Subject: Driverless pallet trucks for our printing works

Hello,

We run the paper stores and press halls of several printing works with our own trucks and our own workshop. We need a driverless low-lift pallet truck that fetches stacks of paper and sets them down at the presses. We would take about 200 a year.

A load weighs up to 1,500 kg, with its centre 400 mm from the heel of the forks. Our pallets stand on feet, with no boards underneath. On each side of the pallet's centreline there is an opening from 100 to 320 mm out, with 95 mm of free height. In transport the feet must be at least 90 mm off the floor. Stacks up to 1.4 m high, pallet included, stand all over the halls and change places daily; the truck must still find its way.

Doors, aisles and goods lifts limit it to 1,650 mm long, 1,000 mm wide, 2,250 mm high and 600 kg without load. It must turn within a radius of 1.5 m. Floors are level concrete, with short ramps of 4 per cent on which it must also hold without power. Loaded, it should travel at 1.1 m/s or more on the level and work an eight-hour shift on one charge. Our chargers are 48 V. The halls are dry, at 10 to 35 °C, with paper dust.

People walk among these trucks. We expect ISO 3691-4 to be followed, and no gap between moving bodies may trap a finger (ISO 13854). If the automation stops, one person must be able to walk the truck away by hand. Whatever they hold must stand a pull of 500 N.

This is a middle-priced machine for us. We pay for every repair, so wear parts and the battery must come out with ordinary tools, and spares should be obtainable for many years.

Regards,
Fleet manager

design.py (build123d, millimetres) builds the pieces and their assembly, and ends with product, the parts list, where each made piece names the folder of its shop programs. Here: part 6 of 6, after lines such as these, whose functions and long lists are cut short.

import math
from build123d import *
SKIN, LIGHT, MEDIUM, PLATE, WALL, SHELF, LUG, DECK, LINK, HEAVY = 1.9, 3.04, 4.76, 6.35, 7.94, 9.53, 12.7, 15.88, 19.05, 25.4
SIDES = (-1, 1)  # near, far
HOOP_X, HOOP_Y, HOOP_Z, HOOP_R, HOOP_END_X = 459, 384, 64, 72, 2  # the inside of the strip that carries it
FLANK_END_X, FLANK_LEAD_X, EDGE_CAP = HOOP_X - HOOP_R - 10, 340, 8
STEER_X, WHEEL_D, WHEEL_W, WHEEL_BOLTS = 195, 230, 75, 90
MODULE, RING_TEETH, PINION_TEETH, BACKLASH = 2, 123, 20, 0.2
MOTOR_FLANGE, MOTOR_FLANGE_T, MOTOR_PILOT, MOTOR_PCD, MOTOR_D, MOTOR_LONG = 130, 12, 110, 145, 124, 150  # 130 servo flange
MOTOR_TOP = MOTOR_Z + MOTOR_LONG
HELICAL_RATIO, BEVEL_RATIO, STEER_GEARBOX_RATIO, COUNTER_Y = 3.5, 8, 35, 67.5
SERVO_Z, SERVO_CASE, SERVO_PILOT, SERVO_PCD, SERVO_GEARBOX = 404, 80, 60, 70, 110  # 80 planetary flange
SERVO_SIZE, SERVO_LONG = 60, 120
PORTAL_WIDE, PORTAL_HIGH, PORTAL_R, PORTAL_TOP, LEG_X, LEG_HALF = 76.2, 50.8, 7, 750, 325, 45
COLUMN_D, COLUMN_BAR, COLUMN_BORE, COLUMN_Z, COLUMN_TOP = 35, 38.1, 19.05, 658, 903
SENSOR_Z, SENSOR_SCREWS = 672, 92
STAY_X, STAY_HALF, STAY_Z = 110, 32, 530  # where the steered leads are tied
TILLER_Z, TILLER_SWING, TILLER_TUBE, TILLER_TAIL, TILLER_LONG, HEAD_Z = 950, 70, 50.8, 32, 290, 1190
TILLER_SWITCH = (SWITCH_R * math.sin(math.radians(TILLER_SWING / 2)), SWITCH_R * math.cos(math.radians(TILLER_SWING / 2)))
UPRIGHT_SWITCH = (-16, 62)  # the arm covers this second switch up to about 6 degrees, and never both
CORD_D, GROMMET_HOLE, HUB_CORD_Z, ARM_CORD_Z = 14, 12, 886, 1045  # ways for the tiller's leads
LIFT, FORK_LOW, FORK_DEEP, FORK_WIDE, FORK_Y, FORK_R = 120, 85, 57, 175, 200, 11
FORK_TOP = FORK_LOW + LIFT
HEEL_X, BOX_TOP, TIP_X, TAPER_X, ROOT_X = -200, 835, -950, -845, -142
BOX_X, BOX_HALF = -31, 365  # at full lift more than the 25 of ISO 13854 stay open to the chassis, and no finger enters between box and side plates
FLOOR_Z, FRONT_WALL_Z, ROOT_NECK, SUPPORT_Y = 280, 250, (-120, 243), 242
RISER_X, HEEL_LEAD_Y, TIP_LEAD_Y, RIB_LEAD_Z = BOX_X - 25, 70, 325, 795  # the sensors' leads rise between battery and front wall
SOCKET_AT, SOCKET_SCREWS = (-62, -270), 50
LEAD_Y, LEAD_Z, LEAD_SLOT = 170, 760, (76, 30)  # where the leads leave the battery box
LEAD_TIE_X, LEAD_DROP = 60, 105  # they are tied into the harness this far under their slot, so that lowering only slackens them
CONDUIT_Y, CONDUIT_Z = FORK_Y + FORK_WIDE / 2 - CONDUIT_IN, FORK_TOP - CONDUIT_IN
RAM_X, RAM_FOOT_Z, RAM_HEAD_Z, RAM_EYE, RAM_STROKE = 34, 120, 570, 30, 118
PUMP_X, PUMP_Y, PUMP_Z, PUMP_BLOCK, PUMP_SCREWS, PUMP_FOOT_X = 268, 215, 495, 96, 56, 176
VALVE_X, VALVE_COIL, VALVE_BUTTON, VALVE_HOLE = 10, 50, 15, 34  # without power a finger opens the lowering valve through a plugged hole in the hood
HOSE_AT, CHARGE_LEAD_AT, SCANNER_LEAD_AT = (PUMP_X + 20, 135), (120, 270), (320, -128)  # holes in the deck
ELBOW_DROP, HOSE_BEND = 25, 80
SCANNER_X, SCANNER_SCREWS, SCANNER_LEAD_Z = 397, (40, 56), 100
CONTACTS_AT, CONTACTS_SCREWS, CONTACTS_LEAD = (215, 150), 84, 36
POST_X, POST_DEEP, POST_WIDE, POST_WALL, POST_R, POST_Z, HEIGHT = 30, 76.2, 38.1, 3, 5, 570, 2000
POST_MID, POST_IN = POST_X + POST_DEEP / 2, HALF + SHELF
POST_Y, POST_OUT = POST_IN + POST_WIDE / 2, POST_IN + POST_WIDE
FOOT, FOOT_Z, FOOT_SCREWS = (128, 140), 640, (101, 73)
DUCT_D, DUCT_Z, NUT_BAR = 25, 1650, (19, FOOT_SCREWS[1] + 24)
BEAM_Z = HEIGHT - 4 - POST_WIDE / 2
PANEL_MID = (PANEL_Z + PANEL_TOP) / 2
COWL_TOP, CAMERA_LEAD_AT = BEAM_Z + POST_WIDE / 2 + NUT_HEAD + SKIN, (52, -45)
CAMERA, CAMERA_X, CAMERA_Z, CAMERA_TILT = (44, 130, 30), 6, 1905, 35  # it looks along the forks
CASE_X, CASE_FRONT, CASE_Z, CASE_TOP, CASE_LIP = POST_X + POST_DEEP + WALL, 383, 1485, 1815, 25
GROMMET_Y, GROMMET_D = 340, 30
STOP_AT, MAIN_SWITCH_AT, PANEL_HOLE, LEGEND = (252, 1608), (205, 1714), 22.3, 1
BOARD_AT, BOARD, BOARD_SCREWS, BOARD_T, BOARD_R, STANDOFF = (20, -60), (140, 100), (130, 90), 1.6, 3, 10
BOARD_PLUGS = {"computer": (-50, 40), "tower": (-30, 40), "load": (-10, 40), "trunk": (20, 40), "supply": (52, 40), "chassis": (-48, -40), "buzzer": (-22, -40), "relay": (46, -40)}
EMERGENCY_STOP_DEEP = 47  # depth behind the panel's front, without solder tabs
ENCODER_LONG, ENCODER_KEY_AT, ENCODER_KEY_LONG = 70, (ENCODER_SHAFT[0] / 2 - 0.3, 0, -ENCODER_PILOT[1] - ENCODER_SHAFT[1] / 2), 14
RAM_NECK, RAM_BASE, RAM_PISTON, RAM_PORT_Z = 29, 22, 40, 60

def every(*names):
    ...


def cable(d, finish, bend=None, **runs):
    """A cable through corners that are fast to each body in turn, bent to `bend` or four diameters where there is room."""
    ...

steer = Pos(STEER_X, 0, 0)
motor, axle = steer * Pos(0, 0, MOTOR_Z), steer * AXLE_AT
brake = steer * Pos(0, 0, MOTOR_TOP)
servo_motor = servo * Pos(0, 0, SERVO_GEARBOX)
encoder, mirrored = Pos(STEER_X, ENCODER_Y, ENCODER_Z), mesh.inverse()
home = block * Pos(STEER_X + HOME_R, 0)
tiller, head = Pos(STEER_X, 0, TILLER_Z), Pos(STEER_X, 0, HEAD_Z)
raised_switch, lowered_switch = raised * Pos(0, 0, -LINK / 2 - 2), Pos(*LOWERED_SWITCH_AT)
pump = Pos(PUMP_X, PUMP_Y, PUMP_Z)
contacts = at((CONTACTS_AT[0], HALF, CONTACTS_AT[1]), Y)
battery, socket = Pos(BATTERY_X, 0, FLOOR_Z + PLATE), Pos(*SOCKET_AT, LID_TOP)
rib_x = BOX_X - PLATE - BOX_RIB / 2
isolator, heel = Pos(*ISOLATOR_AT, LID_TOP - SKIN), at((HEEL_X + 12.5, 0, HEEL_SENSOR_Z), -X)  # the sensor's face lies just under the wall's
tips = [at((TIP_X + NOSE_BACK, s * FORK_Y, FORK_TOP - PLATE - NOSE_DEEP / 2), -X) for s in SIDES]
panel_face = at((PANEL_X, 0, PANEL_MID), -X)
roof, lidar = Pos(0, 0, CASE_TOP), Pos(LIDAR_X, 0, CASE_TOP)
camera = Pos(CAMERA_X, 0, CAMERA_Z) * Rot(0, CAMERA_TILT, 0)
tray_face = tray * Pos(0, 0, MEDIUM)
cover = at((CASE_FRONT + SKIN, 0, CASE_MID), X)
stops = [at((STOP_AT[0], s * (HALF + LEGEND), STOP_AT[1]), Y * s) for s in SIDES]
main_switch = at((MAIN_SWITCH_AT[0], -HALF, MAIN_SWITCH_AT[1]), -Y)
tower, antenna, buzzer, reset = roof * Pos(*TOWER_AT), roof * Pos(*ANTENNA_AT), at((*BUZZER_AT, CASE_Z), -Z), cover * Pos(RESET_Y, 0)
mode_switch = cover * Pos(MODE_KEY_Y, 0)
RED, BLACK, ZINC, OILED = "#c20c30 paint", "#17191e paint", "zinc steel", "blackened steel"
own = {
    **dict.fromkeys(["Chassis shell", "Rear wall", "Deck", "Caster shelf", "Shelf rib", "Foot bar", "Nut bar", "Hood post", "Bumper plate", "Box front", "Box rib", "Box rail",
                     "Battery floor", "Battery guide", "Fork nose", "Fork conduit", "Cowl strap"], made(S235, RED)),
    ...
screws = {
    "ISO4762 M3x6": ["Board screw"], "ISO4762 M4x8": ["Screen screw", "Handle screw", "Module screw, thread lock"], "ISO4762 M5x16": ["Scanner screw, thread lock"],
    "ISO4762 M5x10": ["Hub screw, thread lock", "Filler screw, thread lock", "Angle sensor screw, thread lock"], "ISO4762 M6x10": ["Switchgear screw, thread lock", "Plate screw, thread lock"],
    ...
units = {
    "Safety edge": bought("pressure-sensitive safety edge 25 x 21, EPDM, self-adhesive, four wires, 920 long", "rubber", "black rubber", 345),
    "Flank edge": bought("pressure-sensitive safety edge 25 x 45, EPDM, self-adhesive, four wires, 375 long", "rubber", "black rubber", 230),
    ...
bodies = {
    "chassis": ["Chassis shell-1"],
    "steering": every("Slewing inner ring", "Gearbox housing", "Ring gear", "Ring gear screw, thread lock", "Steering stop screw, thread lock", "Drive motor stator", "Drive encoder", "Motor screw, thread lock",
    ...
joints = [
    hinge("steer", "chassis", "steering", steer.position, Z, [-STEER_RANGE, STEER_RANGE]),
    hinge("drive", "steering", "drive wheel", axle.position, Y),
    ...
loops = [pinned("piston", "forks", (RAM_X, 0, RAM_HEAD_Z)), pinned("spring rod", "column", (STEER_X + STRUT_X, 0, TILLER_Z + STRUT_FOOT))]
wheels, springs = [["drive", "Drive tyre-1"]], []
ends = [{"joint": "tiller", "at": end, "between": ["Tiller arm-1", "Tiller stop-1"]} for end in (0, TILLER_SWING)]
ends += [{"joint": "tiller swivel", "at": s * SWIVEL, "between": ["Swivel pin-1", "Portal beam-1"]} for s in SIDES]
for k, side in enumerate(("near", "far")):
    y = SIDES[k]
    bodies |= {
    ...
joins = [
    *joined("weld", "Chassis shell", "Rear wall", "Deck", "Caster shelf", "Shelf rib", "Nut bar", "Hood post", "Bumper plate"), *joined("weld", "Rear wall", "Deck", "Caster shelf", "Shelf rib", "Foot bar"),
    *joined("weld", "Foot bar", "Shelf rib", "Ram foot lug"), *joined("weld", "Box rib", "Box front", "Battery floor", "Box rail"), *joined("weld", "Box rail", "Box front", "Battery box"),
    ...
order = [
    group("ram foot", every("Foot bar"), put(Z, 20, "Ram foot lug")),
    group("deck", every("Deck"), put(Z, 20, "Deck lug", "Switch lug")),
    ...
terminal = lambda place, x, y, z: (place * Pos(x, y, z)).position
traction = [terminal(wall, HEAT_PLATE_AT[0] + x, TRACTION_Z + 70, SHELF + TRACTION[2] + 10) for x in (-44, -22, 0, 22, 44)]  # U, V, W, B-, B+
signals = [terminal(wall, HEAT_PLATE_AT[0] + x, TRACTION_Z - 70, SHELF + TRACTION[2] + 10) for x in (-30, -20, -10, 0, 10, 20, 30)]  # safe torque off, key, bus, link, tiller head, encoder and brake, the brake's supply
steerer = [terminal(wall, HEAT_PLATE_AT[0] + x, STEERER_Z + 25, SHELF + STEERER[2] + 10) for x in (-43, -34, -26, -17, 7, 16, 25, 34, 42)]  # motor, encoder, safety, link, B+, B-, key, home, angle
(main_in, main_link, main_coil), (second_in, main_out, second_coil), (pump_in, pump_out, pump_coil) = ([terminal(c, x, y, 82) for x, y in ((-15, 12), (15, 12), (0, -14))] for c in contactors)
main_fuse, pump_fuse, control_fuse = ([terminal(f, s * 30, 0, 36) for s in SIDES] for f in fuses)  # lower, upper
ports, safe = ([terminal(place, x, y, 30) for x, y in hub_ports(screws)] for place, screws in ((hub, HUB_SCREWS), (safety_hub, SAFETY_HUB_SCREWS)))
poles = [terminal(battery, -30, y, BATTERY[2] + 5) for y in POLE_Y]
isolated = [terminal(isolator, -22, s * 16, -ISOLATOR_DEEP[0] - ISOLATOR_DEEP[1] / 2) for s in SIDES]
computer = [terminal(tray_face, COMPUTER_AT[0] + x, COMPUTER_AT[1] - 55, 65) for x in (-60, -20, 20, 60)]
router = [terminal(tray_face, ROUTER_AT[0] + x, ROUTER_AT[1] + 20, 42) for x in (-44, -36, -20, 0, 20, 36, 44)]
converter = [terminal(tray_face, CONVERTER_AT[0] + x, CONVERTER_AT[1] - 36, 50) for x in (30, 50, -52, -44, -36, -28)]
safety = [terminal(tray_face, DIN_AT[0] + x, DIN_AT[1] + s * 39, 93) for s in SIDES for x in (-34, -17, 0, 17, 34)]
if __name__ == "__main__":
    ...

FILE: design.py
    plug = {name: terminal(tray_face, BOARD_AT[0] + x, BOARD_AT[1] + y, STANDOFF + BOARD_T + 7) for name, (x, y) in BOARD_PLUGS.items()}
    before = lambda spot, x: (x, spot.Y, spot.Z)
    jumper = lambda d, colour, a, b, x, *via: cable(d, colour, chassis=[a, before(a, x), *via, before(b, x), b])
    from_above = lambda d, start, z, b, x: cable(d, GREY, chassis=[start, (start.X, start.Y, z), (x, b.Y, z), before(b, x), b])
    from_side = lambda d, colour, start, y, b, x: cable(d, colour, chassis=[start, (start.X, y, start.Z), before(b, x), b])
    slot = lambda y, z=LEAD_Z: (BOX_X + 3, y, z)
    tie = lambda y, z, x: [(LEAD_TIE_X, y, z - LEAD_DROP), (x, y, z - LEAD_DROP)]
    from_pole = lambda pole, z: [pole, (pole.X, pole.Y, LEAD_Z + 35), (pole.X + 50, pole.Y, LEAD_Z + 35), (BOX_X - 40, pole.Y, z)]
    over_portal = lambda x, s=1, z=PORTAL_TOP + 14: [(x, s * 110, z), (x, -s * 110, z)]

    def up_post(s, k, rise=-2):
        """From the chassis up through a post and into the control box; k and rise set cables side by side."""
        x, y = POST_MID + k, s * (POST_Y + 8)
        return [(x, s * 330, FOOT_Z + rise), (x, y, FOOT_Z + rise), (x, y, DUCT_Z + rise), (x, s * (GROMMET_Y + k), DUCT_Z + rise), (CASE_X + 45, s * (GROMMET_Y + k), DUCT_Z + rise)]

    def steering_loop(colour, k, end, x):
        """From the motor's terminal box in a free arch over the brake to the stay. Its ends are furthest apart straight ahead, so steering only slackens it."""
        y, top, low, tied = 10 * k - 20, MOTOR_TOP + 64, STAY_Z - 20 - 10 * k, STAY_X + MEDIUM + 4
        return cable(7, colour, steering=[terminal(motor, MOTOR_D / 2 + 14, y, MOTOR_LONG - 17), (STEER_X + MOTOR_D / 2 + 14, y, top)],
                     chassis=[(tied, y, top), (tied, y, low), (x, -110, low), (x, end.Y, low), before(end, x), end])

    def down_column(y):
        return [(STEER_X - 45, y, HUB_CORD_Z + 1), (STEER_X + 2, y, HUB_CORD_Z + 1), (STEER_X + 2, y, COLUMN_Z + 40)]

    def out_of_column(y, x):
        return [(STEER_X + 2, y, COLUMN_Z), (STEER_X + 2, y, COLUMN_Z - 22), (x, -60, COLUMN_Z - 22)]

    def tiller_lead(switch, y, port, x):
        start, back = terminal(tiller, switch[0], TILLER_TUBE / 2 + 47.5, switch[1]), STEER_X - 60 + y
        return cable(4, YELLOW, column=[start, (start.X, 90, start.Z), (back, 60, HUB_CORD_Z + 1), (back, y, HUB_CORD_Z + 1), *down_column(y)[1:]],
                     chassis=[*out_of_column(y, x + 15), (x, -100, 690), before(port, x), port])

    def tip_lead(s, port, y, x):
        edge, z, riser = s * CONDUIT_Y, CONDUIT_Z, s * TIP_LEAD_Y
        return cable(4.5, GREY, forks=[terminal(tips[s > 0], 0, 0, -46), (TAPER_X - 25, s * FORK_Y, tips[0].position.Z), (TAPER_X + 10, edge, z), (ROOT_X + 20, edge, z), (ROOT_X + 20, riser, z + 10),
                                       (RISER_X, riser, z + 20), (RISER_X, riser, RIB_LEAD_Z - 40), (rib_x, riser, RIB_LEAD_Z), (rib_x, y, RIB_LEAD_Z), (rib_x - 5, y, LEAD_Z + 8), slot(y, LEAD_Z + 8)],
                     chassis=[*tie(y, LEAD_Z + 8, x), *over_portal(x), before(port, x), port])

    RED_LEAD, BLUE_LEAD, ORANGE, YELLOW, GREY, DARK = "red rubber", "blue rubber", "orange rubber", "yellow rubber", "grey rubber", "black rubber"
    hose_z, nose_up = RAM_FOOT_Z + RAM_PORT_Z, lambda k: [(SCANNER_LEAD_AT[0] + k, SCANNER_LEAD_AT[1], z) for z in (150, 420)]
    cables = [
        cable(9, RED_LEAD, forks=[poles[0], (poles[0].X, poles[0].Y, 800), (poles[0].X, -250, 800), (-140, -250, 835), (-140, isolated[0].Y, isolated[0].Z), isolated[0]]),  # with slack to lift the lid and pull the battery's plugs
        cable(9, RED_LEAD, forks=[isolated[1], before(isolated[1], -130), (-130, -60, 815), (-130, LEAD_Y - 20, 815), (-90, LEAD_Y - 20, LEAD_Z - 3), slot(LEAD_Y - 20, LEAD_Z - 3)],
              chassis=[*tie(LEAD_Y - 20, LEAD_Z - 3, 110), before(main_fuse[1], 110), main_fuse[1]]),
        cable(9, BLUE_LEAD, forks=[*from_pole(poles[2], LEAD_Z - 3), slot(poles[2].Y, LEAD_Z - 3)],
              chassis=[*tie(poles[2].Y, LEAD_Z - 3, 95), (95, 150, 610), (95, -100, 625), (125, traction[3].Y, 610), before(traction[3], 125), traction[3]]),
        cable(11, ORANGE, forks=[*from_pole(poles[1], LEAD_Z), slot(poles[1].Y)],
              chassis=[*tie(LEAD_Y, LEAD_Z, 110), (140, CHARGE_LEAD_AT[1] + 30, 560), (*CHARGE_LEAD_AT, 420), (*CHARGE_LEAD_AT, 260), (CONTACTS_AT[0], 290, CONTACTS_AT[1] + CONTACTS_LEAD), terminal(contacts, 0, CONTACTS_LEAD, 0)]),
        cable(11, ORANGE, forks=[poles[3], (poles[3].X, poles[3].Y, 775), (poles[3].X + 30, -320, 800), (-125, SOCKET_AT[1], 846), (*SOCKET_AT, 846), terminal(socket, 0, 0, -14)]),
        jumper(9, RED_LEAD, main_fuse[0], main_link, 122), jumper(9, RED_LEAD, main_in, second_in, 122), jumper(9, RED_LEAD, main_out, pump_in, 122), jumper(9, RED_LEAD, pump_out, pump_fuse[0], 122),
        jumper(9, RED_LEAD, main_out, traction[4], 135, (135, 150, 500), (88, 70, 520), (88, -70, 520), (125, -100, 554)),
        cable(9, RED_LEAD, chassis=[pump_fuse[1], before(pump_fuse[1], 185), (185, PUMP_Y + 22, 725), (PUMP_X, PUMP_Y + 22, 725), terminal(pump, 0, 22, 192)]),
        cable(9, BLUE_LEAD, chassis=[terminal(pump, 0, -22, 192), (PUMP_X, PUMP_Y - 22, 725), (165, 140, 725), (165, 130, 640), (82, 80, 640), (82, -90, 640), (135, traction[3].Y + 8, 620), before(traction[3], 135), traction[3]]),
        jumper(4, RED_LEAD, main_fuse[1], control_fuse[1], 62),
        jumper(7, RED_LEAD, traction[4], steerer[4], 112), jumper(7, BLUE_LEAD, traction[3], steerer[5], 104), jumper(4, RED_LEAD, signals[1], steerer[6], 146),
        cable(4, BLUE_LEAD, chassis=[traction[3], before(traction[3], 140), (140, -290, 600), *up_post(-1, 0, -7), (215, -GROMMET_Y, 1684), before(converter[1], 215), converter[1]]),
        cable(4, RED_LEAD, chassis=[signals[1], before(signals[1], 120), (120, -265, 440), (120, -265, 570), (POST_MID - 2, -300, 590), (POST_MID - 2, -300, FOOT_Z + 4), *up_post(-1, -2, 4), (MAIN_SWITCH_AT[0], -310, 1670), terminal(main_switch, 0, 0, -70), terminal(main_switch, 0, 0, -26)]),
        cable(4.5, GREY, forks=[poles[4], (poles[4].X, poles[4].Y, LEAD_Z + 10), (-75, LEAD_Y - 30, LEAD_Z), slot(LEAD_Y - 30)], chassis=[*tie(LEAD_Y - 30, LEAD_Z, 128), before(ports[5], 128), ports[5]]),
        cable(4, DARK, steering=[terminal(brake, 50, 0, 29), terminal(brake, 63, 0, 29), terminal(brake, 65, 25, 20), terminal(brake, 65, 25, -17)]),  # the brake's lead, to the motor's terminal box
        *[steering_loop(DARK, k, traction[2 - k], 122 + 9 * k) for k in range(3)], steering_loop(GREY, 3, signals[5], 130), steering_loop(YELLOW, 4, safe[7], 148),
        tiller_lead(TILLER_SWITCH, 4.8, safe[11], 135), tiller_lead(UPRIGHT_SWITCH, -4.8, safe[9], 128),
        cable(5.5, YELLOW, chassis=[terminal(encoder, 0, 0, ENCODER_LONG + 12), terminal(encoder, 0, 0, ENCODER_LONG + 60), (150, 110, 600), *over_portal(105, 1, PORTAL_TOP + 24), before(safe[13], 105), safe[13]]),
        cable(5.5, DARK, tiller=[(STEER_X + 10, 0, TILLER_Z + TILLER_LONG), (STEER_X + 10, 0, ARM_CORD_Z), (STEER_X - 35, 0, ARM_CORD_Z)], column=down_column(0),
              chassis=[*out_of_column(0, 160), (142, -100, 620), (142, -100, 450), before(signals[4], 142), signals[4]]),
        *[cable(d, colour, chassis=[steerer[k], before(steerer[k], 100), (100 + 9 * k, -225, 700), (STEER_X + x, -225, 700), (STEER_X + x, -225, SERVO_Z + SERVO_GEARBOX + SERVO_LONG - 30), terminal(servo_motor, x, -SERVO_SIZE / 2 - 10, SERVO_LONG - 30)])
          for d, colour, k, x in ((7, ORANGE, 0, -9), (5, GREY, 1, 9))],
        jumper(5, GREY, steerer[3], signals[3], 105),
        cable(4.5, GREY, chassis=[terminal(home, 0, 0, 46), terminal(home, 0, 0, 70), (LEG_X - 8, -LEG_HALF - 5, 480), (LEG_X - 8, -LEG_HALF - 5, 668), (STEER_X, -110, 668), before(steerer[7], 120), steerer[7]]),
        cable(5, GREY, chassis=[terminal(steer, 0, -47, SENSOR_Z + 10), terminal(steer, 0, -85, SENSOR_Z + 10), before(steerer[8], 110), steerer[8]]),
        cable(13, DARK, HOSE_BEND, chassis=[(*HOSE_AT, PUMP_Z - ELBOW_DROP), (*HOSE_AT, 215), (RAM_X, 178, hose_z + 10), (RAM_X, 92, hose_z + 2)], cylinder=[(RAM_X, 55, hose_z), (RAM_X, 40, hose_z)]),  # hydraulic hose DN6
        jumper(5, GREY, pump_coil, ports[1], 110),
        cable(5, GREY, chassis=[terminal(pump, VALVE_X, PUMP_BLOCK / 2 + VALVE_COIL - 15, 18), terminal(pump, VALVE_X, PUMP_BLOCK / 2 + VALVE_COIL - 15, 50), before(ports[3], 160), ports[3]]),
        cable(4.5, GREY, chassis=[terminal(raised_switch, 0, 0, -46), terminal(raised_switch, 0, 0, -66), (150, 250, 600), before(ports[7], 150), ports[7]]),
        cable(4.5, GREY, chassis=[terminal(lowered_switch, 0, 0, -46), terminal(lowered_switch, 0, 0, -80), (CHARGE_LEAD_AT[0] - 8, CHARGE_LEAD_AT[1], 280), (CHARGE_LEAD_AT[0] - 8, CHARGE_LEAD_AT[1], 520), before(ports[0], 100), ports[0]]),
        cable(4.5, GREY, forks=[terminal(heel, 0, 0, -46), terminal(heel, 0, 0, -58), (HEEL_X + 70, HEEL_LEAD_Y, FLOOR_Z - 14), (RISER_X, HEEL_LEAD_Y, FLOOR_Z - 14), (RISER_X, HEEL_LEAD_Y, LEAD_Z - 12), (RISER_X, LEAD_Y - 10, LEAD_Z - 9), slot(LEAD_Y - 10, LEAD_Z - 9)],
              chassis=[*tie(LEAD_Y - 10, LEAD_Z - 9, 118), before(ports[4], 118), ports[4]]),
        cable(9, GREY, chassis=[ports[2], before(ports[2], POST_MID + 5), *up_post(1, 5), (245, GROMMET_Y - 30, 1700), before(plug["trunk"], 245), plug["trunk"]]),
        cable(4, RED_LEAD, chassis=[control_fuse[0], before(control_fuse[0], 75), (75, 100, 625), (POST_MID, 260, FOOT_Z + 6), *up_post(1, 0, 6)[1:], (250, GROMMET_Y - 30, 1725), (250, -320, 1725),
                                    terminal(main_switch, 0, 0, -50), terminal(main_switch, 0, 0, -26)]),
        cable(7, GREY, chassis=[signals[2], before(signals[2], 150), (150, -300, 470), (POST_MID + 4, -330, 560), *up_post(-1, 4), (200, -GROMMET_Y + 20, 1530), before(plug["chassis"], 200), plug["chassis"]]),
        cable(9, YELLOW, chassis=[safe[12], before(safe[12], 75), *over_portal(75, -1, PORTAL_TOP + 28), (75, 240, 770), (POST_MID - 5, 255, FOOT_Z - 2), *up_post(1, -5)[1:], (270, GROMMET_Y - 40, 1640), before(safety[9], 270), safety[9]]),
        *[jumper(5, YELLOW, coil, port, x, (x, 100, 560), *over_portal(x, 1, PORTAL_TOP + 8)) for coil, port, x in ((main_coil, safe[6], 112), (second_coil, safe[4], 104))],
        jumper(7, YELLOW, signals[0], safe[1], 155, (155, -260, 450), (150, -260, 700)), jumper(5, YELLOW, signals[6], safe[3], 138, (138, -250, 450), (138, -250, 700)), jumper(5, YELLOW, steerer[2], safe[5], 90),
        tip_lead(-1, safe[8], LEAD_Y - 12, 88), tip_lead(1, safe[10], LEAD_Y + 12, 95),
        cable(4, YELLOW, chassis=[(HOOP_X - MEDIUM, 0, HOOP_Z), (335, 0, HOOP_Z - 2), (335, -90, HOOP_Z + 20), *nose_up(5), (290, -260, 420), (130, -270, 640), before(safe[0], 130), safe[0]]),
        *[cable(4, YELLOW, chassis=[(FLANK_LEAD_X, s * (HOOP_Y - MEDIUM), HOOP_Z), (FLANK_LEAD_X, s * 340, HOOP_Z - 2), (420, s * 270, HOOP_Z - 8), (420, s * 3, HOOP_Z - 8), (HOOP_X - MEDIUM, 0, HOOP_Z)]) for s in SIDES],
        cable(7, YELLOW, chassis=[(SCANNER_X - 30, 0, SCANNER_LEAD_Z), (335, 0, SCANNER_LEAD_Z), (335, -90, SCANNER_LEAD_Z), *nose_up(-3), (200, -330, 420), (POST_MID - 4, -290, 590), (POST_MID - 4, -290, FOOT_Z - 2),
                                  *up_post(-1, -4)[1:], (215, -300, 1690), (275, -280, 1690), before(safety[5], 275), safety[5]]),
        cable(5, "green rubber", chassis=[terminal(camera, 0, CAMERA_LEAD_AT[1], CAMERA[2] / 2 + 6), terminal(camera, 0, CAMERA_LEAD_AT[1], CAMERA[2] / 2 + 36), (*CAMERA_LEAD_AT, BEAM_Z - 22), (*CAMERA_LEAD_AT, BEAM_Z),
                                          (POST_MID, -120, BEAM_Z), (POST_MID, -POST_Y, BEAM_Z), (POST_MID, -POST_Y, DUCT_Z + 5), (POST_MID, -GROMMET_Y, DUCT_Z + 5), (205, -GROMMET_Y, DUCT_Z + 5), before(router[0], 205), router[0]]),
        cable(4.5, GREY, chassis=[terminal(panel_face, 0, 0, -20), (POST_MID + 20, 0, PANEL_MID), (POST_MID + 20, GROMMET_Y, DUCT_Z + 7), (230, GROMMET_Y, DUCT_Z + 7), before(plug["load"], 230), plug["load"]]),
        from_side(4, RED_LEAD, terminal(main_switch, 0, 0, -26), -320, converter[0], 200),
        jumper(5, DARK, converter[2], plug["supply"], 200), jumper(5, DARK, converter[3], computer[0], 260), jumper(5, DARK, converter[4], router[6], 290), jumper(5, DARK, converter[5], safety[6], 255),
        jumper(5, GREY, computer[3], plug["computer"], 212), jumper(5, "green rubber", computer[1], router[2], 225), jumper(6, GREY, safety[0], plug["relay"], 255), jumper(5, "green rubber", safety[7], router[5], 245),
        *[cable(5, YELLOW, chassis=[terminal(stop, 0, 0, -EMERGENCY_STOP_DEEP), (STOP_AT[0], s * 300, STOP_AT[1]), before(end, 300), end]) for s, stop, end in zip(SIDES, stops, (safety[1], safety[8]))],
        jumper(5, GREY, terminal(reset, 0, 0, -26), safety[2], 320), jumper(5, YELLOW, terminal(mode_switch, 0, 0, -26), safety[3], 310), jumper(5, "green rubber", terminal(cover, -60, 0, -32), router[4], 310),
        from_above(5, terminal(tower, 0, 0, -26), 1750, plug["tower"], 235), from_above(3, terminal(antenna, 0, 0, -26), 1770, router[1], 215), from_above(5, terminal(lidar, 0, 0, -10), 1760, router[3], 270),
        from_above(4, terminal(buzzer, 0, 0, -26), 1530, plug["buzzer"], 180),
    ]

    payload, load_centre = 1500, (HEEL_X - 400, 0, FORK_TOP)
    product = {
        "name": "Driverless low-lift pallet truck (AGV)",
        "yearly": 200,
        "pieces": {**{name: {"folder": name.lower().replace(" ", "_"), **words} for name, words in own.items()}, **{name: {"bought": size, "finish": ZINC} if size.startswith("ISO") else {"bought": size} for size, names in screws.items() for name in names}, **units},
        "bodies": bodies,
        "joins": joins,
        "joints": joints,
        "loops": loops,
        "stops": ends,
        "springs": springs,
        "couples": [
            {"follows": "steering pinion", "drive": "steer", "ratio": -RING_TEETH / PINION_TEETH, "between": ["Steering pinion-1", "Ring gear-1"]},
            {"follows": "encoder pinion", "drive": "steer", "ratio": -RING_TEETH / PINION_TEETH, "between": ["Encoder pinion-1", "Ring gear-1"]},
            {"follows": "steering rotor", "drive": "steering pinion", "ratio": STEER_GEARBOX_RATIO, "between": ["Steering gearbox sun-1", "Steering gearbox output-1"], "unit": True},
            {"follows": "countershaft", "drive": "drive", "ratio": BEVEL_RATIO, "between": ["Gearbox countershaft-1", "Gearbox output-1"], "unit": True},
            {"follows": "drive rotor", "drive": "countershaft", "ratio": -HELICAL_RATIO, "between": ["Gearbox input-1", "Gearbox countershaft-1"], "unit": True},
        ],
        "drives": [
            {"joint": "drive", "by": ["Drive motor stator-1", "Drive motor rotor-1"], "rated": 125, "peak": 310, "speed": 640, "brake": True},  # 5 N m x 28 x 0.9; 1.29 m/s
            {"joint": "steer", "by": ["Steering motor stator-1", "Steering motor rotor-1"], "rated": 240, "peak": 480, "speed": 84},  # 1.27 N m x 215 x 0.88
            {"joint": "lift", "by": ["Cylinder barrel-1", "Cylinder rod-1"], "rated": 22000, "peak": 23500, "speed": 40, "brake": True},  # 112 and 120 bar; the brake is the check valve
        ],
        "tools": [{"on": "Fork-1", "at": list(load_centre), "payload_kg": payload}],
        "rolls": {"along": [1, 0, 0], "wheels": wheels, "driven_by": "drive"},
        "carries": [{"on": every("Fork"), "newtons": round(payload * 9.81)}],
        "cables": cables,
        "order": order,
        "show": [
            {"move": {"lift": -RAM_STROKE}, "seconds": 1},
            {"move": {"drive": -300}, "seconds": 1.3},
            {"move": {"lift": 0}, "seconds": 1.2},
            {"light": True, "move": {"drive": 0}, "seconds": 1.3},
            {"move": {"steer": 72, "tiller swivel": 40, "tiller": 45}, "seconds": 1},
            {"move": {"steer": -45, "tiller swivel": -25}, "seconds": 1},
            {"move": {"steer": 0, "tiller swivel": 0, "tiller": 0}, "seconds": 0.7},
        ],
        "spec": {
            "grams": 500000,
            "volts": 48, "watts": 650, "run_hours": 8, "size": [1435, 868, HEIGHT],
            "loads": [{"joint": "tiller", "newtons": 500}],
        },
    }
